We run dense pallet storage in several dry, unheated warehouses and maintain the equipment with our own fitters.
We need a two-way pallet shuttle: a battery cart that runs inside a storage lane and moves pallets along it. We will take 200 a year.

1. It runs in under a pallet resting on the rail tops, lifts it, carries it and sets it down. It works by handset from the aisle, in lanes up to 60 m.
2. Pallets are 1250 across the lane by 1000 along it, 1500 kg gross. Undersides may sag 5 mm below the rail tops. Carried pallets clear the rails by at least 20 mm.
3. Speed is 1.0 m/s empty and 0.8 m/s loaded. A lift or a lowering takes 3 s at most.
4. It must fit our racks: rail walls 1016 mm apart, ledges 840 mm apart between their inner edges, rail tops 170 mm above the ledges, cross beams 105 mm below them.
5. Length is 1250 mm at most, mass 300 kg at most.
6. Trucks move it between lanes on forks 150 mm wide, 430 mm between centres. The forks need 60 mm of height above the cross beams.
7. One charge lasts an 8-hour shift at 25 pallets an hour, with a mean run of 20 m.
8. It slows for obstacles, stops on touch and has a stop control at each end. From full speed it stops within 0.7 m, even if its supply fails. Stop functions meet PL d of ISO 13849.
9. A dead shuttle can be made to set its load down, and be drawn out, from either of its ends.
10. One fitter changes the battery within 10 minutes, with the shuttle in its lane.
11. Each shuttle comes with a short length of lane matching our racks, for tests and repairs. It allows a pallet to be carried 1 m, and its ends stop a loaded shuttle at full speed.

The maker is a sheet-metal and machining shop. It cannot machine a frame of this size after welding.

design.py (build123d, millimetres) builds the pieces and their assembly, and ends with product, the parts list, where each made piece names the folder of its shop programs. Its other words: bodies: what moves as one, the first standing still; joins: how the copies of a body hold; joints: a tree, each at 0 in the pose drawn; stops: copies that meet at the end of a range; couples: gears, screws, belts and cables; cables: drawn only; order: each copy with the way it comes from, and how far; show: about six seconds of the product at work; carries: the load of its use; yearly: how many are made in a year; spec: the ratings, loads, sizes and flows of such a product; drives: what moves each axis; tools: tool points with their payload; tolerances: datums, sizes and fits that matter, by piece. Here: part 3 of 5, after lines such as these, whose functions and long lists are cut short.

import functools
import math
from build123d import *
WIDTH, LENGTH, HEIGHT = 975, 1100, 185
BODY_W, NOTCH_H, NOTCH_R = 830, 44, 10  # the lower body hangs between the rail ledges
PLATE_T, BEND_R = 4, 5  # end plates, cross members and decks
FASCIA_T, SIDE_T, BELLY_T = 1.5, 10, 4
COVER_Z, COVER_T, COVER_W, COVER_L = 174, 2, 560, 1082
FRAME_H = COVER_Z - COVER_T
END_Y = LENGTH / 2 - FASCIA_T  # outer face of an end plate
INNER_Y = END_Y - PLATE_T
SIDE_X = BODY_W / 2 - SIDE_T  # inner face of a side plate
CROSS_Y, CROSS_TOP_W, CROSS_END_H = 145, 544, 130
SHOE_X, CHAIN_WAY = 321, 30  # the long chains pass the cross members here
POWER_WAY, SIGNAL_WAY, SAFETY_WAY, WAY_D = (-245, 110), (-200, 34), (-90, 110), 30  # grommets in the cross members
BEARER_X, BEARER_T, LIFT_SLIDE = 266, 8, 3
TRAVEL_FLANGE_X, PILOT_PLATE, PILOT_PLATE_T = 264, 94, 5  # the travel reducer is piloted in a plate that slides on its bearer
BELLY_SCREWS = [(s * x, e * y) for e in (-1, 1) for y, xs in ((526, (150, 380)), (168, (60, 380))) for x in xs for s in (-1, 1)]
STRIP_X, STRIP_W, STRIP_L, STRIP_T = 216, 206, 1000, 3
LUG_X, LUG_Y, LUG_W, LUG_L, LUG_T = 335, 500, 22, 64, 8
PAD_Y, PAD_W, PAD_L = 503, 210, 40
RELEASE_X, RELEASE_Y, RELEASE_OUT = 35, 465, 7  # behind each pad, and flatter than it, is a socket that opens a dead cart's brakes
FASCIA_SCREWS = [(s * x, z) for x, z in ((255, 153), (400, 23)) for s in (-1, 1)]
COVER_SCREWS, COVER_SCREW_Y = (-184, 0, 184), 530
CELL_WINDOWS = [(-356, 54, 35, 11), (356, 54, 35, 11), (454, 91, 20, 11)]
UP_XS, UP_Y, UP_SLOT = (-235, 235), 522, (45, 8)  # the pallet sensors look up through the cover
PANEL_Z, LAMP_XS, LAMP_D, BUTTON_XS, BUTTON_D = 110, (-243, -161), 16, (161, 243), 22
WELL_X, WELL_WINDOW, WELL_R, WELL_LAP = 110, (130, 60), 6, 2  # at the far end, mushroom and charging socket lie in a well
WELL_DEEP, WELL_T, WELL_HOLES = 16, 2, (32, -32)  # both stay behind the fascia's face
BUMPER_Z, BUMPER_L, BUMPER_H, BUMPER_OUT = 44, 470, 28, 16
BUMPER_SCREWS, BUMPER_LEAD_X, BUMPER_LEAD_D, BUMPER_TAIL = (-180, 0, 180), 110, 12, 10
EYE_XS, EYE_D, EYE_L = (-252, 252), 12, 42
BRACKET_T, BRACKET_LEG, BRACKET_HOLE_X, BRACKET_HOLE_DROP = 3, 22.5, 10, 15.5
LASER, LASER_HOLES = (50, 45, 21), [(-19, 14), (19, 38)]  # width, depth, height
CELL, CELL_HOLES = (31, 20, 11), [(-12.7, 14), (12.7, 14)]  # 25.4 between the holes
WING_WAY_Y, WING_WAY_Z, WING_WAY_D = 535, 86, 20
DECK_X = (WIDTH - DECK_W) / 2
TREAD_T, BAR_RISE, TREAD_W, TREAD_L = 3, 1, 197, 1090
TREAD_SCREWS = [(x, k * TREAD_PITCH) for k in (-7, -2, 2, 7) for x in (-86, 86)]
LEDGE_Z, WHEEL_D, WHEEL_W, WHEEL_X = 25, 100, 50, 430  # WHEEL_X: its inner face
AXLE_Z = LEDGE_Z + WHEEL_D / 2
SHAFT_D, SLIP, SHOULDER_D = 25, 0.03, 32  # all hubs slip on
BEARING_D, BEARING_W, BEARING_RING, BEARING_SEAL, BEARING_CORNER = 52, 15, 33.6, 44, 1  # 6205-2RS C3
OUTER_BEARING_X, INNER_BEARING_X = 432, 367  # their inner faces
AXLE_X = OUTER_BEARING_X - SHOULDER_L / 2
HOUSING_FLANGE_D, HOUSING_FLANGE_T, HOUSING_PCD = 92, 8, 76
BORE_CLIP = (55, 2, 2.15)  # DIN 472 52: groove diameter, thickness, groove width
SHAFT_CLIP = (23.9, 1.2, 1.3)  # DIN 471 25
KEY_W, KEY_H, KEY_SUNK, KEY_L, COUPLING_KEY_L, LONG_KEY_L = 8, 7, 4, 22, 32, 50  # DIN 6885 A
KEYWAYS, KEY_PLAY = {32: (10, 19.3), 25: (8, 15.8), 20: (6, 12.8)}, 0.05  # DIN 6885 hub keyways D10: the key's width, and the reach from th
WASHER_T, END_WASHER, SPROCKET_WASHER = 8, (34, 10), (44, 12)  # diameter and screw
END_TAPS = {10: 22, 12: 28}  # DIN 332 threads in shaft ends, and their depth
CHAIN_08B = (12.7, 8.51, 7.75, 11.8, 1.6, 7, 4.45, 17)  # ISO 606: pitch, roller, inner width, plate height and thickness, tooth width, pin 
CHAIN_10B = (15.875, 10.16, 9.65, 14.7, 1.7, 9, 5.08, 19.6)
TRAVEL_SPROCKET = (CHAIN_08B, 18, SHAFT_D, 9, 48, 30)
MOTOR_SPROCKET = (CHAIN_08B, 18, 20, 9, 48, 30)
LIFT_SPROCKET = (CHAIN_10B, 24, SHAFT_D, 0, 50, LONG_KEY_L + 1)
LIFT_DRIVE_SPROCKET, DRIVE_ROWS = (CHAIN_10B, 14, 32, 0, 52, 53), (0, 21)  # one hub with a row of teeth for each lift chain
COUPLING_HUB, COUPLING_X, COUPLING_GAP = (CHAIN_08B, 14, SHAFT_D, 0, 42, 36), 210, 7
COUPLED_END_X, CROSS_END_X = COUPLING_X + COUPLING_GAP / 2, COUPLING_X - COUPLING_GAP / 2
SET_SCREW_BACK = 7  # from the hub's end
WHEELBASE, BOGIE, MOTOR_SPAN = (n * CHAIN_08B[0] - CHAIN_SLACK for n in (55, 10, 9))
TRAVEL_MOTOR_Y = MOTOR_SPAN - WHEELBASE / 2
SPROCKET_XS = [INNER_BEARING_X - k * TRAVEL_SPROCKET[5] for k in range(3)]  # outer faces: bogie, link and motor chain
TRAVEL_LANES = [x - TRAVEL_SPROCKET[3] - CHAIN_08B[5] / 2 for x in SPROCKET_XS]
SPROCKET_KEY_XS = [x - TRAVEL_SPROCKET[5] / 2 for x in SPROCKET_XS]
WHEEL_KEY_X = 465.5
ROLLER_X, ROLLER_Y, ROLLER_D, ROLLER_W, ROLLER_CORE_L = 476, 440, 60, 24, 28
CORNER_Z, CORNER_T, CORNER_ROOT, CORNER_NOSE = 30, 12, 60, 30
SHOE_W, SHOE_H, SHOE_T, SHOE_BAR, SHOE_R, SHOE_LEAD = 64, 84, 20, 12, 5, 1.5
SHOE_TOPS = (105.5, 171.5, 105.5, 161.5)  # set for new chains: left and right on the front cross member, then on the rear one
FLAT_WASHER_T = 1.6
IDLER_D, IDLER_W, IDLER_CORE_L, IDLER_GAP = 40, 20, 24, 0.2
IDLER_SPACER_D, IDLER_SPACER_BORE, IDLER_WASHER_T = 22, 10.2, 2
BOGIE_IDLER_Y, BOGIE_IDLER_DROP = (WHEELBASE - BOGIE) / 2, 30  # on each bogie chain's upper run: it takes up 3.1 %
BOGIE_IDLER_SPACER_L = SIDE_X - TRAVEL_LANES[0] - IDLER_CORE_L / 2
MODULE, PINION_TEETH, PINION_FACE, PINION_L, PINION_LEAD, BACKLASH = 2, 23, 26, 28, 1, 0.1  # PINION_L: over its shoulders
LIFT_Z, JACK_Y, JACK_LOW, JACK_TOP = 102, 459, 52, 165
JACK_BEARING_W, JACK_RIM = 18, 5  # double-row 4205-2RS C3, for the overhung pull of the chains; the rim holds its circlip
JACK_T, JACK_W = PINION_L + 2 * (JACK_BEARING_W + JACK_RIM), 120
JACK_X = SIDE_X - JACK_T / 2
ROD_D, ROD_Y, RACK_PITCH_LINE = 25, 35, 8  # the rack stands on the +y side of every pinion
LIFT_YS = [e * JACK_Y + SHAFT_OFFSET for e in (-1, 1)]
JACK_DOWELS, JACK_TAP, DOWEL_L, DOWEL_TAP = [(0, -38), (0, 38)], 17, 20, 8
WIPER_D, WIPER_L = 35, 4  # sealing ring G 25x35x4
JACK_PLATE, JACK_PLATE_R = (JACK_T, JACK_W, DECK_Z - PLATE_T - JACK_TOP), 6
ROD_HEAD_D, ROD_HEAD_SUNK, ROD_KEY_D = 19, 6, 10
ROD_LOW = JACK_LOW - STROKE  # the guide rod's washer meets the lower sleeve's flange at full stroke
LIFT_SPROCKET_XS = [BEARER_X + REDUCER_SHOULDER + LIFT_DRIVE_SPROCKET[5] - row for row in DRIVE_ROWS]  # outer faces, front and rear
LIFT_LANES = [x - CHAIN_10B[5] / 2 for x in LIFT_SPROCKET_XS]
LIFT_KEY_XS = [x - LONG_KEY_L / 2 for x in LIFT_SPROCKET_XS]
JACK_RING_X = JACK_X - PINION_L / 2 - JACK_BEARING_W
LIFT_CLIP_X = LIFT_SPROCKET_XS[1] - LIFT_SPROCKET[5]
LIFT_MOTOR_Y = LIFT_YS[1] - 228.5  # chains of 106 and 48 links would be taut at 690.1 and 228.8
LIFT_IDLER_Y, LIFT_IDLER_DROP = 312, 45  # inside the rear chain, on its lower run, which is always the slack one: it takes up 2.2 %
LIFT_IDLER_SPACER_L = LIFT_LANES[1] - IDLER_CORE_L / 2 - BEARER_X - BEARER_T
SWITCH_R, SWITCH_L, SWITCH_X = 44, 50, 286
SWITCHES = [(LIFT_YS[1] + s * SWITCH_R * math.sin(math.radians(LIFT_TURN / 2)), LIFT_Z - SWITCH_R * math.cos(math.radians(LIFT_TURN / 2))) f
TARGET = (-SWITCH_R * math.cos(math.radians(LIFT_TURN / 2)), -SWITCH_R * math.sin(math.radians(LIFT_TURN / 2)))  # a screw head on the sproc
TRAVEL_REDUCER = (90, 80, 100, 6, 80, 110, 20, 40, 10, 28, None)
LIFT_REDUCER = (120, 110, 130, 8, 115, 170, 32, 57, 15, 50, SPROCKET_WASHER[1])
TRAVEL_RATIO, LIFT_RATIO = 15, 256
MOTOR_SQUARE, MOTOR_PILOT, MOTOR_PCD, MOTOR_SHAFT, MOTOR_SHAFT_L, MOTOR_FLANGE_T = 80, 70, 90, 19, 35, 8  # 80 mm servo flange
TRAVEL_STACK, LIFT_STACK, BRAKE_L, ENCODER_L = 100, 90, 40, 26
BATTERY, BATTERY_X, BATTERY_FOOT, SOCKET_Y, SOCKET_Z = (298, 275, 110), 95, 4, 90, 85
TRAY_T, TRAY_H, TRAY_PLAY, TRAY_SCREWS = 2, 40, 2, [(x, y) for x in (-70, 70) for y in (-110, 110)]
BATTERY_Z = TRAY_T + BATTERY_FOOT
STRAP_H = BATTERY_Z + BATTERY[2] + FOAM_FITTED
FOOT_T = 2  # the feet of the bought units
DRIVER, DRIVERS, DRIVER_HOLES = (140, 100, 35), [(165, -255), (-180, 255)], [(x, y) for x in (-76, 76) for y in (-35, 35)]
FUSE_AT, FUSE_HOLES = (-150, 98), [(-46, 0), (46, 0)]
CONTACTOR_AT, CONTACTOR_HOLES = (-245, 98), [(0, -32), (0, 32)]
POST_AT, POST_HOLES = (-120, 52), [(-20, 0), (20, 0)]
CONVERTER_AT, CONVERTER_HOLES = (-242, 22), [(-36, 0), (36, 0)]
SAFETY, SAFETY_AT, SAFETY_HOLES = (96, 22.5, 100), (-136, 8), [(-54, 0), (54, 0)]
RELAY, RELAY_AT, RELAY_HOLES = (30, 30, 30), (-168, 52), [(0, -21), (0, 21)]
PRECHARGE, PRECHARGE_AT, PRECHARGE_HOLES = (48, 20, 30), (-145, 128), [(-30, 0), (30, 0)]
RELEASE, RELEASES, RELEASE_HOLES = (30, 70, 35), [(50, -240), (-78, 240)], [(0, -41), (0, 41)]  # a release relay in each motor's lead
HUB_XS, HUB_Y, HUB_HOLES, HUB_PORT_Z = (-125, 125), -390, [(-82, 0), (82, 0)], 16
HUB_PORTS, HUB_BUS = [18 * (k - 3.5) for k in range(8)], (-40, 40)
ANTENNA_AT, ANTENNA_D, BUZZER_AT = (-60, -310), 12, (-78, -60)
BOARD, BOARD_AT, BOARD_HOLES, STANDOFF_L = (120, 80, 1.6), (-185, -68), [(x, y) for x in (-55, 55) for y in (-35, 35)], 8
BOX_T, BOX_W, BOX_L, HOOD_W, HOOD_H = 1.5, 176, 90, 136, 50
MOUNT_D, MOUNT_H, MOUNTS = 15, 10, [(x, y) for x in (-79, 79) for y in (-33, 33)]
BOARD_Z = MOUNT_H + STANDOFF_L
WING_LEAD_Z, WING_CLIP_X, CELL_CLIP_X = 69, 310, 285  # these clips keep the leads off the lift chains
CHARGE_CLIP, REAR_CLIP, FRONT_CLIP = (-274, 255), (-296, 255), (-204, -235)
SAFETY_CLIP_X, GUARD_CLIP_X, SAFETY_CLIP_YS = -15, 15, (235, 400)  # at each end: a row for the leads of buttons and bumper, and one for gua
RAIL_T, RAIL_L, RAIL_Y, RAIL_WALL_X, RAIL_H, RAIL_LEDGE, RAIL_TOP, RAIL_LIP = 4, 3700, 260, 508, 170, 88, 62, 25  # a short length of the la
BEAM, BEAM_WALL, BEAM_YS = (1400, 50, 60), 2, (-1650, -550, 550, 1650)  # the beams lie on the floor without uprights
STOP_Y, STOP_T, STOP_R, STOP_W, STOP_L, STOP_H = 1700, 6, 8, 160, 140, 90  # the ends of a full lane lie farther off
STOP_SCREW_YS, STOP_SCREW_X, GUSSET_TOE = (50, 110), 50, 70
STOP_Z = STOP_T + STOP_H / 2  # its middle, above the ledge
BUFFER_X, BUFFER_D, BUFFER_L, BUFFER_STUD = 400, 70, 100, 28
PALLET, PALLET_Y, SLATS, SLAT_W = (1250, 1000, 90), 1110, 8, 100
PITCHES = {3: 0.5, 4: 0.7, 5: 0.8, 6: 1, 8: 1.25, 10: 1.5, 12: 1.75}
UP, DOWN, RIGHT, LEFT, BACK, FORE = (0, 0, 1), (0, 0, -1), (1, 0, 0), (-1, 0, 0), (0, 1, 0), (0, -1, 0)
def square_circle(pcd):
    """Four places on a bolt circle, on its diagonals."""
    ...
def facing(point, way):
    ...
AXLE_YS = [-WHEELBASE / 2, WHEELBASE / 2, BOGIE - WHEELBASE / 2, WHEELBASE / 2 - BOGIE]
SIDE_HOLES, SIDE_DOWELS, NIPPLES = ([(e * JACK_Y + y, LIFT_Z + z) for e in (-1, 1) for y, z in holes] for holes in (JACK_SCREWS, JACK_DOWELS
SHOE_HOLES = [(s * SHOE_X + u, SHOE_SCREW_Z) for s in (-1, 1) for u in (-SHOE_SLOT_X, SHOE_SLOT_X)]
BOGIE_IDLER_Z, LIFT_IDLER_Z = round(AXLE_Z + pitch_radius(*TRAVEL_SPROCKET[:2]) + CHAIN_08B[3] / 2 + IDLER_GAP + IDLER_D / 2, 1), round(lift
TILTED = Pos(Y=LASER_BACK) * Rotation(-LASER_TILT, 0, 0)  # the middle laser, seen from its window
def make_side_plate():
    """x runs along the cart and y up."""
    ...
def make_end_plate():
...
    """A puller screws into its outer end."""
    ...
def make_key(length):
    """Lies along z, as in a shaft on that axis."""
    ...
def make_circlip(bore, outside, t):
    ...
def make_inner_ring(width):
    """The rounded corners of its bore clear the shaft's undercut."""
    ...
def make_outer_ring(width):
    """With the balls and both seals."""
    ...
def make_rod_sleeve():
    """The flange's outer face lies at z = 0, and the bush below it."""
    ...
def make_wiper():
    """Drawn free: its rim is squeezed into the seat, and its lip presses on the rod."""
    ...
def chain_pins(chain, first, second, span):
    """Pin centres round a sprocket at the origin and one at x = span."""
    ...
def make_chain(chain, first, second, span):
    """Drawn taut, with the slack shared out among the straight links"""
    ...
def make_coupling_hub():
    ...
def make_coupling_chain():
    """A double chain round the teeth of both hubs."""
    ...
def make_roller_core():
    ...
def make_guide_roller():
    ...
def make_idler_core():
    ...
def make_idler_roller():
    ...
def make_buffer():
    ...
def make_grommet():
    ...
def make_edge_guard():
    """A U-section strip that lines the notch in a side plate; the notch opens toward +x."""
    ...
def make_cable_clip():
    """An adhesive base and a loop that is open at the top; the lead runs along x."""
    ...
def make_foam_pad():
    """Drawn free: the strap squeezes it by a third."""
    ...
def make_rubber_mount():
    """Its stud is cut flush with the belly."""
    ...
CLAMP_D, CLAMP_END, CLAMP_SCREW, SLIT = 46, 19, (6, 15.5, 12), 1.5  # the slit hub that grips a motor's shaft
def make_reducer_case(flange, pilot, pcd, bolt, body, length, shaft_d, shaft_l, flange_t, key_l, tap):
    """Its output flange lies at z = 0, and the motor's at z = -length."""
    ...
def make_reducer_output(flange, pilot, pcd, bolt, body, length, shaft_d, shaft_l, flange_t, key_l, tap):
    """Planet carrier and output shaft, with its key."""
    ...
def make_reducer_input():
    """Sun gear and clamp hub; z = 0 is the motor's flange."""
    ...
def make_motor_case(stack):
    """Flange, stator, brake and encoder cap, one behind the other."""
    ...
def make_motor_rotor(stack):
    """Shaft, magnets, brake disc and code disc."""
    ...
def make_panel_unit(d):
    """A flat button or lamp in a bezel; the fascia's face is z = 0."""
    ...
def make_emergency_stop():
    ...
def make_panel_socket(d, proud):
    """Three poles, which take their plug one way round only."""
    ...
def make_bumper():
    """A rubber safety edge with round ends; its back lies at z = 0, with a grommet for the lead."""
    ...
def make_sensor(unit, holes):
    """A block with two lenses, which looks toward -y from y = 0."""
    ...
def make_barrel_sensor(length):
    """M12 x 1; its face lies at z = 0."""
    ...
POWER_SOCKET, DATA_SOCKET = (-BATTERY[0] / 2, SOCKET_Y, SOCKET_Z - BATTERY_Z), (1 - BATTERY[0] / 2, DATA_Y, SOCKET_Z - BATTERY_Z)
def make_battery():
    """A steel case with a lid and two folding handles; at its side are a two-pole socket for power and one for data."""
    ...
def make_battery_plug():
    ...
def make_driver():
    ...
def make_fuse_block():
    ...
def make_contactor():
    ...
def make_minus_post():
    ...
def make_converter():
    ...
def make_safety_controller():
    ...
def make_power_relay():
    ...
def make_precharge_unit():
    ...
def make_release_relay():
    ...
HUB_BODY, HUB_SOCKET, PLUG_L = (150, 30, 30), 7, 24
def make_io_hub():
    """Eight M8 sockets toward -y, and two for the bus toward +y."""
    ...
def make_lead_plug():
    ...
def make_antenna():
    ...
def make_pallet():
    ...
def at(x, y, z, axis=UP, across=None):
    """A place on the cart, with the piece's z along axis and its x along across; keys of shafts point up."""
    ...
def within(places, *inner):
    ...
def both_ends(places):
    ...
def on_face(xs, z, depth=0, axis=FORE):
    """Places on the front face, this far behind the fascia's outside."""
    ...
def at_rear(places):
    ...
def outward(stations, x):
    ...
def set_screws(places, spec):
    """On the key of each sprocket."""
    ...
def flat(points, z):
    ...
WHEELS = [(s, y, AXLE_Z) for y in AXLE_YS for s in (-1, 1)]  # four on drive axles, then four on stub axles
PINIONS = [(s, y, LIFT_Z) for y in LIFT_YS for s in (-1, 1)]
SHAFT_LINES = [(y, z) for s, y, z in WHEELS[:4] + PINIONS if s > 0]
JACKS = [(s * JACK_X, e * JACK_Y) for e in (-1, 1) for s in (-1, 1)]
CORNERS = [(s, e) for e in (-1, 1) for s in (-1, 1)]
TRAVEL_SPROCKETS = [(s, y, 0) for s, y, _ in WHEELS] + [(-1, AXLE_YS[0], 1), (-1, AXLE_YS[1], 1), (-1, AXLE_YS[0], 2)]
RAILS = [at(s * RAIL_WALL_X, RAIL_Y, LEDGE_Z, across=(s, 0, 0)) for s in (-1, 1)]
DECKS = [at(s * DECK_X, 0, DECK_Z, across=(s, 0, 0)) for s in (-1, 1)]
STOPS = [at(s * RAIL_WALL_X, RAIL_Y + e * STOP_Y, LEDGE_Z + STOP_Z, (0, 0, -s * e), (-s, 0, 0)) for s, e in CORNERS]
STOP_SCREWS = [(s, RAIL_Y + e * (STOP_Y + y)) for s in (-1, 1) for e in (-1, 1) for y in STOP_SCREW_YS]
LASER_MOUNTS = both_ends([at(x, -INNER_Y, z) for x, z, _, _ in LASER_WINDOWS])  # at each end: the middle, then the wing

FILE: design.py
LASERS = [mount * seat for mount, seat in zip(LASER_MOUNTS, [TILTED, Location()] * 2)]
CELLS = both_ends([at(x, -INNER_Y, z) for x, z, _, _ in CELL_WINDOWS] + [at(x, -UP_Y, FRAME_H - PLATE_T, FORE, LEFT) for x in UP_XS])
TRAVEL_GEAR, LIFT_GEAR = at(-TRAVEL_FLANGE_X, TRAVEL_MOTOR_Y, AXLE_Z, LEFT), at(BEARER_X, LIFT_MOTOR_Y, LIFT_Z, RIGHT)
TRAVEL_MOTOR, LIFT_MOTOR = TRAVEL_GEAR * Pos(Z=-TRAVEL_REDUCER[5]), LIFT_GEAR * Pos(Z=-LIFT_REDUCER[5])
PANEL_T = FASCIA_T + PLATE_T
CONTROL_BOX = at(*BOARD_AT, 0)
WELL_XS = [WELL_X + x for x in WELL_HOLES]  # charging socket and mushroom, as on the front face
# Each idler is placed on the plate that carries it, and points toward its chain: four bogie idlers, then the lift's.
IDLERS = [at(s * SIDE_X, e * BOGIE_IDLER_Y, BOGIE_IDLER_Z, (-s, 0, 0)) for s, e in CORNERS] + [at(BEARER_X + BEARER_T, LIFT_IDLER_Y, LIFT_IDLER_Z, RIGHT)]
IDLER_STACKS = [(BOGIE_IDLER_SPACER_L, SIDE_T)] * len(CORNERS) + [(LIFT_IDLER_SPACER_L, BEARER_T)]  # spacer and plate
# The hubs' sockets in use, from the left: the rear has the two lift switches.
PORT_XS = [x + port for x in HUB_XS for port in HUB_PORTS]
FRONT_PORTS, REAR_PORTS = [k for k in range(16) if k not in (1, 3, 4, 9, 10, 12, 14)], [k for k in range(16) if k not in (1, 9, 10, 12, 14)]
PORT_Y, BUS_Y = HUB_Y - HUB_BODY[1] / 2, HUB_Y + HUB_BODY[1] / 2
BUS_XS = [x + port for x in HUB_XS for port in HUB_BUS]

AT = {
    "Cross beam": [Location((0, RAIL_Y + y, BEAM[2] / 2)) for y in BEAM_YS],
    "Rail": RAILS,
    "Rail support": within(RAILS, *(Pos(Y=y) for y in BEAM_YS)),
    "Rail screw": within(RAILS, *(facing((0, y, z), LEFT) for y, z in RAIL_SUPPORT_HOLES)),
    "End stop": STOPS,
    "Stop gusset": within(STOPS, *(Pos(Z=s * (STOP_H + STOP_T) / 2) for s in (-1, 1))),
    "Stop screw": [at(s * (RAIL_WALL_X - STOP_T), y, LEDGE_Z + STOP_Z, (-s, 0, 0)) for s, y in STOP_SCREWS]
    + [at(s * (RAIL_WALL_X - STOP_SCREW_X), y, LEDGE_Z + STOP_T) for s, y in STOP_SCREWS],
    "Buffer": within(STOPS, facing((RAIL_WALL_X - BUFFER_X, 0, 0), FORE)),
    "Buffer nut": within(STOPS, facing((RAIL_WALL_X - BUFFER_X, STOP_T, 0), BACK)),
    "Pallet": [at(0, PALLET_Y, LEDGE_Z + RAIL_H)],
    "Side plate": [at(x, 0, 0, RIGHT, BACK) for x in (-BODY_W / 2, SIDE_X)],
    "End plate": [at(0, -END_Y, 0)],
    "Rear plate": at_rear([at(0, -END_Y, 0)]),
    "Button well": at_rear(on_face([WELL_X], PANEL_Z, WELL_DEEP + WELL_T)),
    "Cross member": both_ends([at(0, -CROSS_Y, 0, across=LEFT)]),
    "Travel bearer": [at(-TRAVEL_FLANGE_X - PILOT_PLATE_T, 0, 0, LEFT, FORE)],
    "Pilot plate": [TRAVEL_GEAR],
    "Lift bearer": [at(BEARER_X, 0, 0, RIGHT, BACK)],
    "Corner plate": [at(s * BODY_W / 2, e * ROLLER_Y, CORNER_Z + CORNER_T / 2, across=(s, 0, 0)) for s, e in CORNERS],
    "Belly plate": [at(0, 0, -BELLY_T)],
    "Fork lug": [at(s * LUG_X, e * LUG_Y, -BELLY_T, DOWN) for s, e in CORNERS],
    "Fork pad": both_ends([at(0, -PAD_Y, -BELLY_T, DOWN)]),
    "Fork strip": [at(s * STRIP_X, 0, -BELLY_T, DOWN) for s in (-1, 1)],
    "Belly screw": [at(x, y, -BELLY_T, DOWN) for x, y in BELLY_SCREWS],
    "Fascia": [at(0, -END_Y, 0)],
    "Rear fascia": at_rear([at(0, -END_Y, 0)]),
    "Fascia screw": both_ends([at(x, -LENGTH / 2, z, FORE) for x, z in FASCIA_SCREWS]),
    "Centre cover": [at(0, 0, COVER_Z)],
    "Cover screw": both_ends([at(x, -COVER_SCREW_Y, COVER_Z) for x in COVER_SCREWS]),
    "Deck channel": DECKS,
    "Deck end": [at(s * DECK_X, e * (LENGTH - PLATE_T) / 2, 0, (0, -s, 0), (s, 0, 0)) for s in (-1, 1) for e in (-1, 1)],
    "Deck screw": within(DECKS, *flat(DECK_SCREWS, 0)),
    "Tread plate": DECKS,
    "Tread screw": within(DECKS, *flat(TREAD_SCREWS, TREAD_T)),
    "Bearing housing": outward(WHEELS, BODY_W / 2),
    "Housing screw": within(outward(WHEELS, BODY_W / 2), *flat(square_circle(HOUSING_PCD), HOUSING_FLANGE_T)),
    "Wheel bearing": within(outward(WHEELS, 0), Pos(Z=INNER_BEARING_X), Pos(Z=OUTER_BEARING_X)),
    "Bearing spacer": outward(WHEELS, OUTER_BEARING_X + BEARING_W),
    "Housing circlip": outward(WHEELS, OUTER_BEARING_X + BEARING_W),
    "Drive axle": outward(WHEELS[:4], AXLE_X),
    "Stub axle": outward(WHEELS[4:], AXLE_X),
    "Cross shaft": [at(0, y, z, RIGHT) for y, z in SHAFT_LINES],
    "Coupling hub": [at(s * x, y, z, (s * way, 0, 0)) for y, z in SHAFT_LINES for x, way in ((COUPLED_END_X, 1), (CROSS_END_X, -1)) for s in (-1, 1)],
    "Coupling chain": [at(s * COUPLING_X, y, z, RIGHT) for y, z in SHAFT_LINES for s in (-1, 1)],
    "Axle circlip": outward(WHEELS[4:], SPROCKET_XS[1] - SHAFT_CLIP[1]),
    "Wheel hub": outward(WHEELS, WHEEL_X),
    "Wheel key": outward(WHEELS, WHEEL_KEY_X),
    "End washer": outward(WHEELS, WHEEL_X + WHEEL_W) + [at(x, y - ROD_Y, ROD_LOW, DOWN) for x, y in JACKS],
    "Travel sprocket": [at(s * SPROCKET_XS[k], y, AXLE_Z, (-s, 0, 0)) for s, y, k in TRAVEL_SPROCKETS],
    "Sprocket key": [at(s * SPROCKET_KEY_XS[k], y, AXLE_Z, RIGHT) for s, y, k in TRAVEL_SPROCKETS],
    "Motor sprocket": [at(-SPROCKET_XS[2], TRAVEL_MOTOR_Y, AXLE_Z, RIGHT)],
    "Bogie chain": [at(s * TRAVEL_LANES[0], e * WHEELBASE / 2, AXLE_Z, RIGHT, (0, -e, 0)) for s, e in CORNERS],
    "Link chain": [at(-TRAVEL_LANES[1], AXLE_YS[0], AXLE_Z, RIGHT, BACK)],
    "Motor chain": [at(-TRAVEL_LANES[2], AXLE_YS[0], AXLE_Z, RIGHT, BACK)],
    "Chain shoe": [at(s * SHOE_X, e * CROSS_Y, top, (0, -e, 0), (e, 0, 0)) for (s, e), top in zip(CORNERS, SHOE_TOPS)],
    "Shoe washer": [at(x, e * (CROSS_Y - SHOE_T), z, (0, -e, 0)) for e in (-1, 1) for x, z in SHOE_HOLES],
    "Bogie idler spacer": IDLERS[:4],
    "Lift idler spacer": IDLERS[4:],
    "Idler roller": [idler * Pos(Z=length) for idler, (length, _) in zip(IDLERS, IDLER_STACKS)],
    "Idler washer": [idler * facing((0, 0, -t), DOWN) for idler, (_, t) in zip(IDLERS, IDLER_STACKS)],
    "Guide roller": [at(s * ROLLER_X, e * ROLLER_Y, CORNER_Z + CORNER_T) for s, e in CORNERS],
    "Jack housing": [at(x, y, LIFT_Z) for x, y in JACKS],
    "Jack screw": [at(s * BODY_W / 2, y, z, (s, 0, 0)) for s in (-1, 1) for y, z in SIDE_HOLES],
    "Jack dowel": [at(s * BODY_W / 2, y, z, (-s, 0, 0)) for s in (-1, 1) for y, z in SIDE_DOWELS],
    "Grease nipple": [at(s * SIDE_X, y, z, (s, 0, 0)) for s in (-1, 1) for y, z in NIPPLES],
    "Grease plug": [at(s * (SIDE_X - JACK_T), y, z, (-s, 0, 0)) for y, z in NIPPLES for s in (-1, 1)],
    "Rod sleeve": [at(x, y + u, z, way) for x, y in JACKS for z, way in ((JACK_LOW, DOWN), (JACK_TOP - WIPER_L, UP)) for u in (-ROD_Y, ROD_Y)],
    "Rod wiper": [at(x, y + u, JACK_TOP - WIPER_L) for x, y in JACKS for u in (-ROD_Y, ROD_Y)],
    "Rack rod": [at(x, y + ROD_Y, ROD_LOW, across=FORE) for x, y in JACKS],
    "Guide rod": [at(x, y - ROD_Y, ROD_LOW) for x, y in JACKS],
    "Jack plate": [at(x, y, JACK_TOP) for x, y in JACKS],
    "Rod screw": [at(x, y + u, JACK_TOP + JACK_PLATE[2] - ROD_HEAD_SUNK) for x, y in JACKS for u in (-ROD_Y, ROD_Y)],
    "Pinion": outward(PINIONS, JACK_X),
    "Jack bearing": within(outward(PINIONS, JACK_X), Pos(Z=-PINION_L / 2 - JACK_BEARING_W), Pos(Z=PINION_L / 2)),
    "Jack circlip": within(outward(PINIONS, JACK_X), Pos(Z=JACK_RIM - JACK_T / 2 - BORE_CLIP[1]), Pos(Z=JACK_T / 2 - JACK_RIM)),
    "Lift sprocket": [at(x, y, LIFT_Z, LEFT) for x, y in zip(LIFT_SPROCKET_XS, LIFT_YS)],
    "Lift key": [at(x, y, LIFT_Z, RIGHT) for x, y in zip(LIFT_KEY_XS, LIFT_YS)],
    "Jack spacer": [at(JACK_RING_X, y, LIFT_Z, LEFT) for y in LIFT_YS],
    "Sprocket spacer": [at(x, y, LIFT_Z, RIGHT) for x, y in zip((LIFT_CLIP_X, LIFT_SPROCKET_XS[1]), LIFT_YS)],
    "Lift circlip": [at(LIFT_CLIP_X, y, LIFT_Z, LEFT) for y in LIFT_YS],
    "Lift drive sprocket": [at(LIFT_SPROCKET_XS[0], LIFT_MOTOR_Y, LIFT_Z, LEFT)],
    "Sprocket washer": [at(LIFT_SPROCKET_XS[0], LIFT_MOTOR_Y, LIFT_Z, RIGHT)],

    "Front lift chain": [at(LIFT_LANES[0], LIFT_MOTOR_Y, LIFT_Z, RIGHT, FORE)],
    "Rear lift chain": [at(LIFT_LANES[1], LIFT_MOTOR_Y, LIFT_Z, RIGHT, BACK)],
    "Lift switch": [at(SWITCH_X, y, z, RIGHT) for y, z in SWITCHES],
    "Motor screw": within([TRAVEL_MOTOR, LIFT_MOTOR], *(facing((x, y, -MOTOR_FLANGE_T), DOWN) for x, y in square_circle(MOTOR_PCD))),
    "Clamp screw": within([TRAVEL_MOTOR, LIFT_MOTOR], facing(CLAMP_SCREW, RIGHT)),
    "Slant bracket": LASER_MOUNTS[::2],
    "Laser bracket": LASER_MOUNTS[1::2],
    "Laser sensor": LASERS,
    "Laser screw": within(LASERS, *flat(LASER_HOLES, LASER[2] / 2)),
    "Photocell": CELLS,
    "Photocell screw": within(CELLS, *flat(CELL_HOLES, CELL[2] / 2)),
    "Bracket screw": [p for places, unit in ((LASER_MOUNTS, LASER), (CELLS, CELL))
                      for p in within(places, *(facing((s * BRACKET_HOLE_X, -PLATE_T, -unit[2] / 2 - BRACKET_HOLE_DROP), FORE) for s in (-1, 1)))],
    "Round sensor": both_ends(on_face(EYE_XS, BUMPER_Z, FASCIA_T + 1)),
    "Thin nut": both_ends(on_face(EYE_XS, BUMPER_Z, PANEL_T, BACK))
    + [at(x, y, z, way) for x, way in ((BEARER_X, LEFT), (BEARER_X + BEARER_T, RIGHT)) for y, z in SWITCHES] + [at(*ANTENNA_AT, 0)],
    "Power lamp": both_ends(on_face(LAMP_XS[:1], PANEL_Z)),
    "Status lamp": both_ends(on_face(LAMP_XS[1:], PANEL_Z)),
    "Release socket": [at(x, y, -BELLY_T, DOWN) for x, y in RELEASE_SOCKETS],
    "Lamp nut": both_ends(on_face(LAMP_XS, PANEL_Z, PANEL_T, BACK)) + [at(x, y, 0) for x, y in RELEASE_SOCKETS],
    "Button nut": on_face(BUTTON_XS, PANEL_Z, PANEL_T, BACK) + at_rear(on_face(WELL_XS, PANEL_Z, WELL_DEEP + WELL_T, BACK)) + [at(*BUZZER_AT, 0)],
    "Bumper": both_ends(on_face([0], BUMPER_Z)),
    "Bumper screw": both_ends(on_face(BUMPER_SCREWS, BUMPER_Z, PANEL_T, BACK)),
    "Battery tray": [at(BATTERY_X, 0, 0)],
    "Battery": [at(BATTERY_X, 0, BATTERY_Z)],
    "Battery plug": [at(BATTERY_X, 0, BATTERY_Z) * Pos(POWER_SOCKET)],
    "Data plug": [at(BATTERY_X, 0, BATTERY_Z) * facing(DATA_SOCKET, LEFT)],
    "Pillar": [at(x, y, 0) for x, y in PILLARS],
    "Thumb screw": [at(x, y, STRAP_H + TRAY_T) for x, y in PILLARS],
    "Servo driver": [at(x, y, 0, across=way) for (x, y), way in zip(DRIVERS, (RIGHT, LEFT))],
    "Release relay": [at(x, y, 0, across=way) for (x, y), way in zip(RELEASES, (RIGHT, LEFT))],
    "IO hub": both_ends([at(x, HUB_Y, 0) for x in HUB_XS]),
    "Lead plug": [turn * p for turn, ports, bus in ((Location(), FRONT_PORTS, BUS_XS[:3]), (Rotation(0, 0, 180), REAR_PORTS, BUS_XS[1:]))
                  for p in [at(PORT_XS[k], PORT_Y, HUB_PORT_Z, FORE) for k in ports] + [at(x, BUS_Y, HUB_PORT_Z, BACK) for x in bus]],
    "Bus terminator": [at(BUS_XS[3], e * BUS_Y, HUB_PORT_Z, (0, e, 0)) for e in (1, -1)],
    "Floor screw": [at(x, y, FOOT_T) for x, y in FLOOR_SCREWS],
    "Rubber mount": within([CONTROL_BOX], *flat(MOUNTS, 0)),
    "Standoff": within([CONTROL_BOX], *flat(BOARD_HOLES, MOUNT_H)),
    "Board screw": within([CONTROL_BOX], *flat(BOARD_HOLES, BOARD_Z + BOARD[2])),
    "Hood screw": within([CONTROL_BOX], *flat(MOUNTS, MOUNT_H + 2 * BOX_T)),
    "Grommet": [at(x, e * (CROSS_Y + PLATE_T / 2), z, BACK) for e in (-1, 1) for x, z in (POWER_WAY, SIGNAL_WAY, SAFETY_WAY)],
    "Edge guard": [at(s * (SIDE_X + SIDE_T / 2), e * WING_WAY_Y, WING_WAY_Z, RIGHT, (0, e, 0)) for s, e in CORNERS],
    "Cable clip": both_ends([at(s * x, -INNER_Y, z, BACK, RIGHT) for x, z in ((WING_CLIP_X, WING_LEAD_Z), (CELL_CLIP_X, CELL_WINDOWS[0][1])) for s in (-1, 1)])
    + [at(x, y, 0, across=BACK) for x, y in (CHARGE_CLIP, REAR_CLIP, FRONT_CLIP)]
    + [at(x, e * y, 0, across=BACK) for x in (SAFETY_CLIP_X, GUARD_CLIP_X) for e in (-1, 1) for y in SAFETY_CLIP_YS],
}
AT["End screw"] = within(AT["End washer"], Pos(Z=WASHER_T))
AT["Sprocket screw"] = within(AT["Sprocket washer"], Pos(Z=WASHER_T))
AT["Set screw"] = set_screws(AT["Travel sprocket"], TRAVEL_SPROCKET) + set_screws(AT["Motor sprocket"], MOTOR_SPROCKET) + set_screws(AT["Lift sprocket"], LIFT_SPROCKET)
AT["Coupling key"] = within(AT["Coupling hub"], Pos(Z=COUPLING_HUB[5] / 2))
AT["Coupling screw"] = set_screws(AT["Coupling hub"], COUPLING_HUB)
AT["Shoe nut"] = within(AT["Shoe washer"], facing((0, 0, -SHOE_T - PLATE_T), DOWN))
AT["Shoe screw"] = within(AT["Shoe washer"], Pos(Z=FLAT_WASHER_T))
AT["Bogie idler bolt"], AT["Lift idler bolt"] = (within(rollers, Pos(Z=IDLER_CORE_L)) for rollers in (AT["Idler roller"][:4], AT["Idler roller"][4:]))
AT["Idler nut"] = within(AT["Idler washer"], Pos(Z=IDLER_WASHER_T))
AT["Roller screw"] = within(AT["Guide roller"], Pos(Z=ROLLER_CORE_L))
AT["Rail nut"] = within(AT["Rail screw"], facing((0, 0, -RAIL_T - PLATE_T), DOWN))
AT["Stop nut"] = within(AT["Stop screw"], facing((0, 0, -RAIL_T - STOP_T), DOWN))
for name, gear, reducer, plates in (("Travel", TRAVEL_GEAR, TRAVEL_REDUCER, PILOT_PLATE_T + BEARER_T), ("Lift", LIFT_GEAR, LIFT_REDUCER, BEARER_T)):
    AT[f"{name} reducer washer"] = within([gear], *flat(square_circle(reducer[2]), plates))
    AT[f"{name} reducer bolt"] = within(AT[f"{name} reducer washer"], Pos(Z=FLAT_WASHER_T))
    AT[f"{name} reducer nut"] = within(AT[f"{name} reducer washer"], facing((0, 0, -plates - reducer[8]), DOWN))
PANEL_BUTTONS = on_face(BUTTON_XS, PANEL_Z) + at_rear(on_face(WELL_XS, PANEL_Z, WELL_DEEP))

if __name__ == "__main__":
    assembly = Compound(children=[
        *[p * make_cross_beam() for p in AT["Cross beam"]],  # Cross beam
        *[p * make_rail_support() for p in AT["Rail support"]],  # Rail support
        *[p * make_rail() for p in AT["Rail"]],  # Rail
        *[p * make_button_screw(8, 20) for p in AT["Rail screw"]],  # Rail screw
        *[p * make_nylon_nut(8) for p in AT["Rail nut"]],  # Rail nut
        *[p * make_end_stop() for p in AT["End stop"]],  # End stop
        *[p * make_stop_gusset() for p in AT["Stop gusset"]],  # Stop gusset
        *[p * make_button_screw(10, 25) for p in AT["Stop screw"]],  # Stop screw
        *[p * make_nylon_nut(10) for p in AT["Stop nut"]],  # Stop nut
        *[p * make_buffer() for p in AT["Buffer"]],  # Buffer
        *[p * make_nylon_nut(12) for p in AT["Buffer nut"]],  # Buffer nut
        *[p * make_pallet() for p in AT["Pallet"]],  # Pallet
        *[p * make_side_plate() for p in AT["Side plate"]],  # Side plate
        *[p * make_end_plate() for p in AT["End plate"]],  # End plate
        *[p * make_rear_plate() for p in AT["Rear plate"]],  # Rear plate
        *[p * make_button_well() for p in AT["Button well"]],  # Button well
        *[p * make_cross_member() for p in AT["Cross member"]],  # Cross member
        *[p * make_travel_bearer() for p in AT["Travel bearer"]],  # Travel bearer
        *[p * make_lift_bearer() for p in AT["Lift bearer"]],  # Lift bearer
        *[p * make_corner_plate() for p in AT["Corner plate"]],  # Corner plate
        *[p * make_belly_plate() for p in AT["Belly plate"]],  # Belly plate
        *[p * make_fork_lug() for p in AT["Fork lug"]],  # Fork lug
        *[p * make_fork_pad() for p in AT["Fork pad"]],  # Fork pad
        *[p * make_fork_strip() for p in AT["Fork strip"]],  # Fork strip
        *[p * make_button_screw(4, 8) for p in AT["Belly screw"]],  # Belly screw
        *[p * make_fascia() for p in AT["Fascia"]],  # Fascia
        *[p * make_rear_fascia() for p in AT["Rear fascia"]],  # Rear fascia
        *[p * make_button_screw(4, 6) for p in AT["Fascia screw"]],  # Fascia screw
        *[p * make_centre_cover() for p in AT["Centre cover"]],  # Centre cover
        *[p * make_button_screw(4, 6) for p in AT["Cover screw"]],  # Cover screw
        *[p * make_deck_channel() for p in AT["Deck channel"]],  # Deck channel
        *[p * make_deck_end() for p in AT["Deck end"]],  # Deck end
        *[p * make_sunk_screw(6, 12) for p in AT["Deck screw"]],  # Deck screw
        *[p * make_tread_plate() for p in AT["Tread plate"]],  # Tread plate
        *[p * make_sunk_screw(4, 8) for p in AT["Tread screw"]],  # Tread screw
        *[p * make_bearing_housing() for p in AT["Bearing housing"]],  # Bearing housing
        *[p * make_cap_screw(6, 16) for p in AT["Housing screw"]],  # Housing screw
        *[p * make_outer_ring(BEARING_W) for p in AT["Wheel bearing"]],  # Wheel bearing outer
        *[p * make_inner_ring(BEARING_W) for p in AT["Wheel bearing"]],  # Wheel bearing inner
        *[p * make_bearing_spacer() for p in AT["Bearing spacer"]],  # Bearing spacer
        *[p * make_circlip(46, *BORE_CLIP[:2]) for p in AT["Housing circlip"]],  # Housing circlip
        *[p * make_drive_axle() for p in AT["Drive axle"]],  # Drive axle
        *[p * make_stub_axle() for p in AT["Stub axle"]],  # Stub axle
        *[p * make_circlip(SHAFT_CLIP[0], 30, SHAFT_CLIP[1]) for p in AT["Axle circlip"]],  # Axle circlip
        *[p * make_wheel_hub() for p in AT["Wheel hub"]],  # Wheel hub
        *[p * make_tyre() for p in AT["Wheel hub"]],  # Tyre
        *[p * make_key(KEY_L) for p in AT["Wheel key"]],  # Wheel key
        *[p * make_end_washer() for p in AT["End washer"]],  # End washer
        *[p * make_sunk_screw(10, 25) for p in AT["End screw"]],  # End screw
        *[p * make_travel_sprocket() for p in AT["Travel sprocket"]],  # Travel sprocket
        *[p * make_key(KEY_L) for p in AT["Sprocket key"]],  # Sprocket key
        *[p * make_motor_sprocket() for p in AT["Motor sprocket"]],  # Motor sprocket
        *[p * make_set_screw() for p in AT["Set screw"]],  # Set screw
        *[p * make_cross_shaft() for p in AT["Cross shaft"]],  # Cross shaft
        *[p * make_coupling_hub() for p in AT["Coupling hub"]],  # Coupling hub
        *[p * make_key(COUPLING_KEY_L) for p in AT["Coupling key"]],  # Coupling key
        *[p * make_set_screw() for p in AT["Coupling screw"]],  # Coupling screw
        *[p * make_coupling_chain() for p in AT["Coupling chain"]],  # Coupling chain
        *[p * make_chain(CHAIN_08B, TRAVEL_SPROCKET[1], TRAVEL_SPROCKET[1], BOGIE) for p in AT["Bogie chain"]],  # Bogie chain
        *[p * make_chain(CHAIN_08B, TRAVEL_SPROCKET[1], TRAVEL_SPROCKET[1], WHEELBASE) for p in AT["Link chain"]],  # Link chain
        *[p * make_chain(CHAIN_08B, TRAVEL_SPROCKET[1], MOTOR_SPROCKET[1], MOTOR_SPAN) for p in AT["Motor chain"]],  # Motor chain
        *[p * make_chain_shoe() for p in AT["Chain shoe"]],  # Chain shoe
        *[p * make_ring(6.4, 18, FLAT_WASHER_T) for p in AT["Shoe washer"]],  # Shoe washer
        *[p * make_cap_screw(6, 35) for p in AT["Shoe screw"]],  # Shoe screw
        *[p * make_nylon_nut(6) for p in AT["Shoe nut"]],  # Shoe nut
        *[p * make_idler_core() for p in AT["Idler roller"]],  # Idler core
        *[p * make_idler_roller() for p in AT["Idler roller"]],  # Idler roller
        *[p * make_bogie_idler_spacer() for p in AT["Bogie idler spacer"]],  # Bogie idler spacer
        *[p * make_lift_idler_spacer() for p in AT["Lift idler spacer"]],  # Lift idler spacer
        *[p * make_hex_bolt(10, 90) for p in AT["Bogie idler bolt"]],  # Bogie idler bolt
        *[p * make_hex_bolt(10, 60) for p in AT["Lift idler bolt"]],  # Lift idler bolt
        *[p * make_ring(10.5, 20, IDLER_WASHER_T) for p in AT["Idler washer"]],  # Idler washer
        *[p * make_nylon_nut(10) for p in AT["Idler nut"]],  # Idler nut
        *[p * make_roller_core() for p in AT["Guide roller"]],  # Roller core
        *[p * make_guide_roller() for p in AT["Guide roller"]],  # Guide roller
        *[p * make_cap_screw(10, 40) for p in AT["Roller screw"]],  # Roller screw
        TRAVEL_GEAR * make_reducer_case(*TRAVEL_REDUCER),  # Travel reducer-1
        TRAVEL_GEAR * make_reducer_output(*TRAVEL_REDUCER),  # Travel reducer output-1
        TRAVEL_MOTOR * make_reducer_input(),  # Travel reducer input-1
        TRAVEL_MOTOR * make_motor_case(TRAVEL_STACK),  # Travel motor-1
        TRAVEL_MOTOR * make_motor_rotor(TRAVEL_STACK),  # Travel rotor-1
        *[p * make_pilot_plate() for p in AT["Pilot plate"]],  # Pilot plate
        *[p * make_ring(6.4, 12, FLAT_WASHER_T) for p in AT["Travel reducer washer"]],  # Travel reducer washer
        *[p * make_hex_bolt(6, 35) for p in AT["Travel reducer bolt"]],  # Travel reducer bolt
        *[p * make_nylon_nut(6) for p in AT["Travel reducer nut"]],  # Travel reducer nut
        LIFT_GEAR * make_reducer_case(*LIFT_REDUCER),  # Lift reducer-1
        LIFT_GEAR * make_reducer_output(*LIFT_REDUCER),  # Lift reducer output-1
        LIFT_MOTOR * make_reducer_input(),  # Lift reducer input-1
        LIFT_MOTOR * make_motor_case(LIFT_STACK),  # Lift motor-1
        LIFT_MOTOR * make_motor_rotor(LIFT_STACK),  # Lift rotor-1
        *[p * make_ring(8.4, 16, FLAT_WASHER_T) for p in AT["Lift reducer washer"]],  # Lift reducer washer
        *[p * make_hex_bolt(8, 35) for p in AT["Lift reducer bolt"]],  # Lift reducer bolt
        *[p * make_nylon_nut(8) for p in AT["Lift reducer nut"]],  # Lift reducer nut
        *[p * make_cap_screw(5, 20) for p in AT["Motor screw"]],  # Motor screw
        *[p * make_cap_screw(5, 16) for p in AT["Clamp screw"]],  # Clamp screw
        *[p * make_jack_housing() for p in AT["Jack housing"]],  # Jack housing
        *[p * make_cap_screw(8, 25) for p in AT["Jack screw"]],  # Jack screw
        *[p * make_dowel() for p in AT["Jack dowel"]],  # Jack dowel
        *[p * make_grease_nipple() for p in AT["Grease nipple"]],  # Grease nipple
        *[p * make_set_screw() for p in AT["Grease plug"]],  # Grease plug
        *[p * make_rod_sleeve() for p in AT["Rod sleeve"]],  # Rod sleeve
        *[p * make_wiper() for p in AT["Rod wiper"]],  # Rod wiper
        *[p * make_rack_rod() for p in AT["Rack rod"]],  # Rack rod
        *[p * make_guide_rod() for p in AT["Guide rod"]],  # Guide rod
        *[p * make_jack_plate() for p in AT["Jack plate"]],  # Jack plate
        *[p * make_button_screw(10, 20) for p in AT["Rod screw"]],  # Rod screw
        *[p * make_pinion() for p in AT["Pinion"]],  # Pinion
        *[p * make_outer_ring(JACK_BEARING_W) for p in AT["Jack bearing"]],  # Jack bearing outer
        *[p * make_inner_ring(JACK_BEARING_W) for p in AT["Jack bearing"]],  # Jack bearing inner
        *[p * make_circlip(46, *BORE_CLIP[:2]) for p in AT["Jack circlip"]],  # Jack circlip
        *[p * make_lift_sprocket() for p in AT["Lift sprocket"]],  # Lift sprocket
        *[p * make_key(LONG_KEY_L) for p in AT["Lift key"]],  # Lift key
        *[p * make_jack_spacer() for p in AT["Jack spacer"]],  # Jack spacer
        *[p * make_sprocket_spacer() for p in AT["Sprocket spacer"]],  # Sprocket spacer
        *[p * make_circlip(SHAFT_CLIP[0], 30, SHAFT_CLIP[1]) for p in AT["Lift circlip"]],  # Lift circlip
        *[p * make_lift_drive_sprocket() for p in AT["Lift drive sprocket"]],  # Lift drive sprocket
        *[p * make_sprocket_washer() for p in AT["Sprocket washer"]],  # Sprocket washer
        *[p * make_sunk_screw(12, 30) for p in AT["Sprocket screw"]],  # Sprocket screw
        *[p * make_chain(CHAIN_10B, LIFT_DRIVE_SPROCKET[1], LIFT_SPROCKET[1], LIFT_MOTOR_Y - LIFT_YS[0]) for p in AT["Front lift chain"]],  # Front lift chain
        *[p * make_chain(CHAIN_10B, LIFT_DRIVE_SPROCKET[1], LIFT_SPROCKET[1], LIFT_YS[1] - LIFT_MOTOR_Y) for p in AT["Rear lift chain"]],  # Rear lift chain
        AT["Lift sprocket"][1] * Pos(*TARGET, CHAIN_10B[5]) * make_cap_screw(6, 8),  # Target screw-1
        *[p * make_barrel_sensor(SWITCH_L) for p in AT["Lift switch"]],  # Lift switch
        *[p * make_slant_bracket() for p in AT["Slant bracket"]],  # Slant bracket
        *[p * make_laser_bracket() for p in AT["Laser bracket"]],  # Laser bracket
        *[p * make_sensor(LASER, tuple(LASER_HOLES)) for p in AT["Laser sensor"]],  # Laser sensor
        *[p * make_button_screw(3, 25) for p in AT["Laser screw"]],  # Laser screw
        *[p * make_photocell_bracket() for p in AT["Photocell"]],  # Photocell bracket
        *[p * make_sensor(CELL, tuple(CELL_HOLES)) for p in AT["Photocell"]],  # Photocell
        *[p * make_button_screw(3, 14) for p in AT["Photocell screw"]],  # Photocell screw
        *[p * make_sunk_screw(3, 8) for p in AT["Bracket screw"]],  # Bracket screw
        *[p * make_barrel_sensor(EYE_L) for p in AT["Round sensor"]],  # Round sensor
        *[p * make_lock_nut(EYE_D, 17, 4) for p in AT["Thin nut"]],  # Thin nut
        *[p * make_panel_unit(LAMP_D) for p in AT["Power lamp"]],  # Power lamp
        *[p * make_panel_unit(LAMP_D) for p in AT["Status lamp"]],  # Status lamp
        *[p * make_lock_nut(LAMP_D, 22, 4) for p in AT["Lamp nut"]],  # Lamp nut
        PANEL_BUTTONS[0] * make_panel_unit(BUTTON_D),  # On button-1
        PANEL_BUTTONS[1] * make_panel_unit(BUTTON_D),  # Off button-1
        PANEL_BUTTONS[2] * make_panel_socket(BUTTON_D, 10),  # Charge socket-1
        PANEL_BUTTONS[3] * make_emergency_stop(),  # Emergency stop-1
        *[p * make_lock_nut(BUTTON_D, 27, 4) for p in AT["Button nut"]],  # Button nut
        *[p * make_bumper() for p in AT["Bumper"]],  # Bumper
        *[p * make_button_screw(5, 12) for p in AT["Bumper screw"]],  # Bumper screw
        *[p * make_battery_tray() for p in AT["Battery tray"]],  # Battery tray
        *[p * make_battery() for p in AT["Battery"]],  # Battery
        *[p * make_battery_plug() for p in AT["Battery plug"]],  # Battery plug
        *[p * make_lead_plug() for p in AT["Data plug"]],  # Data plug
        *[p * make_pillar() for p in AT["Pillar"]],  # Pillar
        at(BATTERY_X, 0, STRAP_H) * make_battery_strap(),  # Battery strap-1
        at(BATTERY_X, 0, STRAP_H) * make_foam_pad(),  # Foam pad-1
        *[p * make_thumb_screw() for p in AT["Thumb screw"]],  # Thumb screw
        *[p * make_driver() for p in AT["Servo driver"]],  # Servo driver
        at(*FUSE_AT, 0) * make_fuse_block(),  # Fuse block-1
        at(*CONTACTOR_AT, 0) * make_contactor(),  # Contactor-1
        at(*POST_AT, 0) * make_minus_post(),  # Minus post-1
        at(*CONVERTER_AT, 0) * make_converter(),  # Converter-1
        at(*SAFETY_AT, 0) * make_safety_controller(),  # Safety controller-1
        at(*RELAY_AT, 0) * make_power_relay(),  # Power relay-1
        at(*PRECHARGE_AT, 0) * make_precharge_unit(),  # Precharge unit-1
        *[p * make_release_relay() for p in AT["Release relay"]],  # Release relay
        *[p * make_panel_socket(LAMP_D, RELEASE_OUT) for p in AT["Release socket"]],  # Release socket
        at(*ANTENNA_AT, -BELLY_T) * make_antenna(),  # Antenna-1
        at(*BUZZER_AT, -BELLY_T, DOWN) * make_panel_unit(BUTTON_D),  # Buzzer-1
        *[p * make_io_hub() for p in AT["IO hub"]],  # IO hub
        *[p * make_lead_plug() for p in AT["Lead plug"]],  # Lead plug
        *[p * make_lead_plug() for p in AT["Bus terminator"]],  # Bus terminator
        *[p * make_button_screw(4, 6) for p in AT["Floor screw"]],  # Floor screw
        *[p * make_rubber_mount() for p in AT["Rubber mount"]],  # Rubber mount
        at(*BOARD_AT, MOUNT_H) * make_control_base(),  # Control base-1
        *[p * make_ring(3, STANDOFF_D, STANDOFF_L) for p in AT["Standoff"]],  # Standoff
        at(*BOARD_AT, BOARD_Z) * make_control_board(),  # Control board-1
        *[p * make_button_screw(3, 6) for p in AT["Board screw"]],  # Board screw
        at(*BOARD_AT, MOUNT_H + BOX_T) * make_control_hood(),  # Control hood-1
        *[p * make_button_screw(4, 8) for p in AT["Hood screw"]],  # Hood screw
        *[p * make_grommet() for p in AT["Grommet"]],  # Grommet
        *[p * make_edge_guard() for p in AT["Edge guard"]],  # Edge guard
        *[p * make_cable_clip() for p in AT["Cable clip"]],  # Cable clip
    ])


# ================================================================ product
def copies(piece, *numbers):
    return [f"{piece}-{n}" for n in numbers]


def every(piece, like=None):
    return copies(piece, *range(1, len(AT[like or piece]) + 1))


def batch(piece, k, size):
    """The k-th run of that many copies."""
    return copies(piece, *range((k - 1) * size + 1, k * size + 1))


def made(piece, material, finish):
    return {piece: {"folder": piece.lower().replace(" ", "_"), "material": material, "finish": finish}}


def bought(name, finish, material, grams, threads=(), **more):
    return {"bought": name, "finish": finish, "material": material, "grams": grams, **({"threads": list(threads)} if threads else {}), **more}


def thread(male, d, start, end, pitch=None):
    return {"male": male, "d": d, "pitch": pitch or PITCHES[d], "from": list(start), "to": list(end)}


def axial(male, d, start, end, pitch=None):
    return [thread(male, d, (0, 0, start), (0, 0, end), pitch)]


def adapter_threads(length):
    return [thread(False, 5, (x, y, -length), (x, y, 16 - length)) for x, y in square_circle(MOTOR_PCD)]


def panel_unit(name, finish, d):
    return bought(name, finish, "stainless steel 304", 2 * d, axial(True, d, 0, -20, 1))


def roller_chain(name, chain, first, second, span, grams_a_metre):
    links = len(chain_pins(chain, first, second, span))
    return bought(f"roller chain {name}, {links} links with joining link", "blackened steel", "steel", round(links * chain[0] * grams_a_metre / 1000))


S235, S355 = "mild steel S235", "structural steel S355"
ORANGE, DARK, WHITE, ZINC, BLACKENED = "#e8960f paint", "#333c42 paint", "#d5dae2 paint", "zinc steel", "blackened steel"
TRAVEL_SERVO = "servo motor 48 V 600 W, 1.9 Nm at 3000 rpm, with encoder and spring-applied emergency brake of 3.2 Nm, 1 kJ a stop"
LIFT_SERVO = "servo motor 48 V 500 W, 1.6 Nm at 3000 rpm, with encoder and spring-applied brake of 3.2 Nm"
TRAVEL_GEARBOX = f"planetary reducer PLF 90, {TRAVEL_RATIO}:1, 110 Nm"
LIFT_GEARBOX = f"planetary reducer size 120, {LIFT_RATIO}:1, 310 Nm, shaft 32 on taper roller bearings for 6 kN"
COUPLING, JACK_BEARING = "chain coupling 08B-2, 14 teeth, 290 Nm", "double-row ball bearing 4205-2RS C3"
CLAMP_THREAD = [thread(False, 5, (-SLIT / 2, *CLAMP_SCREW[1:]), (-14, *CLAMP_SCREW[1:]))]
ROLLER, IDLER = "polyurethane guide roller 60 x 24 on a ball bearing", f"polyamide tension roller {IDLER_D} x {IDLER_W} on two ball bearings, bore 10"

PIECES = {
    **made("Cross beam", S235, "#b9bcc0 paint"), **made("Rail support", S235, "#b9bcc0 paint"), **made("Rail", S355, ZINC),
    **made("End stop", S235, "#b9bcc0 paint"), **made("Stop gusset", S235, "#b9bcc0 paint"),
    **made("Side plate", S235, ORANGE), **made("End plate", S235, ORANGE), **made("Cross member", S235, ORANGE),
    **made("Rear plate", S235, ORANGE), **made("Button well", "steel DC01", ORANGE), **made("Pilot plate", S235, ZINC),
    **made("Travel bearer", S235, ORANGE), **made("Lift bearer", S235, ORANGE), **made("Corner plate", S235, ORANGE),
    **made("Belly plate", S235, ORANGE), **made("Fork lug", S235, ORANGE), **made("Fork pad", S235, ORANGE), **made("Fork strip", "rubber NBR", "black rubber"),
    **made("Fascia", "steel DC01", WHITE), **made("Rear fascia", "steel DC01", WHITE), **made("Centre cover", "steel DC01", "#62727d paint"),
    **made("Deck channel", S355, DARK), **made("Deck end", S235, DARK), **made("Tread plate", "aluminium 5052-H32", "aluminium"),
    **made("Bearing housing", "steel C45", BLACKENED), **made("Bearing spacer", S235, BLACKENED),
    **made("Jack spacer", S235, BLACKENED), **made("Sprocket spacer", S235, BLACKENED),
    **made("Bogie idler spacer", S235, BLACKENED), **made("Lift idler spacer", S235, BLACKENED),
    **made("Cross shaft", "alloy steel 42CrMo4", "steel"), **made("Stub axle", "alloy steel 42CrMo4", "steel"), **made("Drive axle", "alloy steel 42CrMo4", "steel"),
    **made("Wheel hub", "steel C45", BLACKENED), **made("Tyre", "TPU", "#4a1f18 plastic"), **made("End washer", "steel C45", ZINC), **made("Sprocket washer", "steel C45", ZINC),
    **made("Travel sprocket", "steel C45", "steel"), **made("Motor sprocket", "steel C45", "steel"),
    **made("Lift sprocket", "steel C45", "steel"), **made("Lift drive sprocket", "steel C45", "steel"), **made("Chain shoe", "acetal (POM)", "white plastic"),
    **made("Jack housing", "steel C45", BLACKENED), **made("Jack plate", S235, ZINC),
    **made("Rack rod", "alloy steel 42CrMo4", "steel"), **made("Guide rod", "steel C45", "steel"), **made("Pinion", "case-hardening steel 16MnCr5", "steel"),
    **made("Slant bracket", "steel DC01", ZINC), **made("Laser bracket", "steel DC01", ZINC), **made("Photocell bracket", "steel DC01", ZINC),
    **made("Battery tray", "galvanised steel DX51D", ZINC), **made("Battery strap", "galvanised steel DX51D", ZINC),
    **made("Control base", "galvanised steel DX51D", ZINC), **made("Control hood", "galvanised steel DX51D", ZINC), **made("Control board", "FR4", "green plastic"),
    **{piece: {"bought": name} for piece, name in {
        "Rail screw": "ISO7380 M8x20", "Rail nut": "ISO7040 M8", "Stop screw": "ISO7380 M10x25", "Stop nut": "ISO7040 M10", "Buffer nut": "ISO7040 M12",
        "Sprocket screw": "ISO10642 M12x30", "Coupling screw": "ISO4026 M6x8", "Grease plug": "ISO4026 M6x8", "Belly screw": "ISO7380 M4x8", "Fascia screw": "ISO7380 M4x6",
        "Deck screw": "ISO10642 M6x12", "Tread screw": "ISO10642 M4x8", "Housing screw": "ISO4762 M6x16", "End screw": "ISO10642 M10x25",
        "Set screw": "ISO4026 M6x8", "Shoe screw": "ISO4762 M6x35", "Shoe nut": "ISO7040 M6", "Roller screw": "ISO4762 M10x40",
        "Bogie idler bolt": "ISO4017 M10x90", "Lift idler bolt": "ISO4017 M10x60", "Idler washer": "ISO7089 M10", "Idler nut": "ISO7040 M10",
        "Travel reducer bolt": "ISO4017 M6x35", "Travel reducer washer": "ISO7089 M6", "Travel reducer nut": "ISO7040 M6",
        "Lift reducer bolt": "ISO4017 M8x35", "Lift reducer washer": "ISO7089 M8", "Lift reducer nut": "ISO7040 M8",
        "Motor screw": "ISO4762 M5x20", "Clamp screw": "ISO4762 M5x16", "Jack screw": "ISO4762 M8x25",
        "Rod screw": "ISO7380 M10x20", "Target screw": "ISO4762 M6x8", "Laser screw": "ISO7380 M3x25", "Photocell screw": "ISO7380 M3x14",
        "Bracket screw": "ISO10642 M3x8", "Bumper screw": "ISO7380 M5x12", "Floor screw": "ISO7380 M4x6", "Standoff": "STANDOFF M3x8",
        "Board screw": "ISO7380 M3x6", "Hood screw": "ISO7380 M4x8", "Wheel bearing outer": "BEARING 6205", "Wheel bearing inner": "BEARING 6205"}.items()},

    "Jack bearing outer": bought(JACK_BEARING, "steel", "bearing steel 100Cr6", 115), "Jack bearing inner": bought(JACK_BEARING, "steel", "bearing steel 100Cr6", 55),
    "Jack dowel": bought("dowel pin ISO 8735 8x20, tapped M5 for a puller", "steel", "steel", 7, axial(False, 5, 0, DOWEL_TAP)),
    "Grease nipple": bought("grease nipple DIN 71412 A M6", ZINC, "steel", 3, axial(True, 6, 0, -NIPPLE_STUD)),
    "Cover screw": {"bought": "ISO7380 M4x6", "finish": BLACKENED},
    "Thumb screw": bought("knurled thumb screw DIN 464 M5x10", ZINC, "steel", 16, axial(True, 5, 0, -10)),
    "Pillar": bought(f"hexagon pillar M5 x {STRAP_H}, male and female", ZINC, "steel", 80, axial(True, 5, 0, -BELLY_T) + axial(False, 5, STRAP_H, STRAP_H - PILLAR_TAP)),
    "Shoe washer": bought("wide washer ISO 7093 M6", ZINC, "steel", 3),
    **{piece: bought("circlip DIN 472 52x2", BLACKENED, "spring steel", 8, flexible=True) for piece in ("Housing circlip", "Jack circlip")},
    **{piece: bought("circlip DIN 471 25x1.2", BLACKENED, "spring steel", 2, flexible=True) for piece in ("Axle circlip", "Lift circlip")},
    **{piece: bought(f"parallel key DIN 6885 A {KEY_W}x{KEY_H}x{length}", "steel", "steel C45", round(0.42 * length))
       for piece, length in (("Wheel key", KEY_L), ("Sprocket key", KEY_L), ("Coupling key", COUPLING_KEY_L), ("Lift key", LONG_KEY_L))},
    "Rod wiper": bought("sealing ring G 25x35x4", "black rubber", "rubber NBR", 3),
    "Rod sleeve": bought("oil-filled flanged bush 25 x 30 x 25", "bronze", "sintered bronze", 40),
    "Coupling hub": bought(f"hub of {COUPLING}, bore 25 with keyway in line with a tooth", BLACKENED, "steel C45", 300,
                           [thread(False, 6, *((r, 0, COUPLING_HUB[5] - SET_SCREW_BACK) for r in (COUPLING_HUB[4] / 2, KEYWAYS[SHAFT_D][1])))]),
    "Coupling chain": bought(f"chain of {COUPLING}, with joining link", BLACKENED, "steel", 240),
    "Bogie chain": roller_chain("08B-1", CHAIN_08B, TRAVEL_SPROCKET[1], TRAVEL_SPROCKET[1], BOGIE, 700),
    "Link chain": roller_chain("08B-1", CHAIN_08B, TRAVEL_SPROCKET[1], TRAVEL_SPROCKET[1], WHEELBASE, 700),
    "Motor chain": roller_chain("08B-1", CHAIN_08B, TRAVEL_SPROCKET[1], MOTOR_SPROCKET[1], MOTOR_SPAN, 700),
    "Front lift chain": roller_chain("10B-1", CHAIN_10B, LIFT_DRIVE_SPROCKET[1], LIFT_SPROCKET[1], LIFT_MOTOR_Y - LIFT_YS[0], 950),
    "Rear lift chain": roller_chain("10B-1", CHAIN_10B, LIFT_DRIVE_SPROCKET[1], LIFT_SPROCKET[1], LIFT_YS[1] - LIFT_MOTOR_Y, 950),
    "Roller core": bought(ROLLER, "steel", "steel", 55), "Guide roller": bought(ROLLER, "black plastic", "TPU", 150),
    "Idler core": bought(IDLER, "steel", "steel", 30), "Idler roller": bought(IDLER, "black plastic", "PA6", 45),
    "Buffer": bought(f"cellular polyurethane buffer {BUFFER_D} x {BUFFER_L}, 500 J, with M12 stud", "black rubber", "foam", 300, axial(True, 12, 0, -BUFFER_STUD)),
    "Travel motor": bought(TRAVEL_SERVO, "black paint", "aluminium", 2600), "Travel rotor": bought(TRAVEL_SERVO, "steel", "steel", 900),
    "Lift motor": bought(LIFT_SERVO, "black paint", "aluminium", 2400), "Lift rotor": bought(LIFT_SERVO, "steel", "steel", 800),
    "Travel reducer": bought(TRAVEL_GEARBOX, "aluminium", "steel", 2500, adapter_threads(TRAVEL_REDUCER[5])),
    "Travel reducer output": bought(TRAVEL_GEARBOX, "steel", "steel", 1200), "Travel reducer input": bought(TRAVEL_GEARBOX, "steel", "steel", 250, CLAMP_THREAD),
    "Lift reducer": bought(LIFT_GEARBOX, "aluminium", "steel", 5600, adapter_threads(LIFT_REDUCER[5])),
    "Lift reducer output": bought(LIFT_GEARBOX, "steel", "steel", 4400, axial(False, 12, LIFT_REDUCER[7], LIFT_REDUCER[7] - END_TAPS[12])),
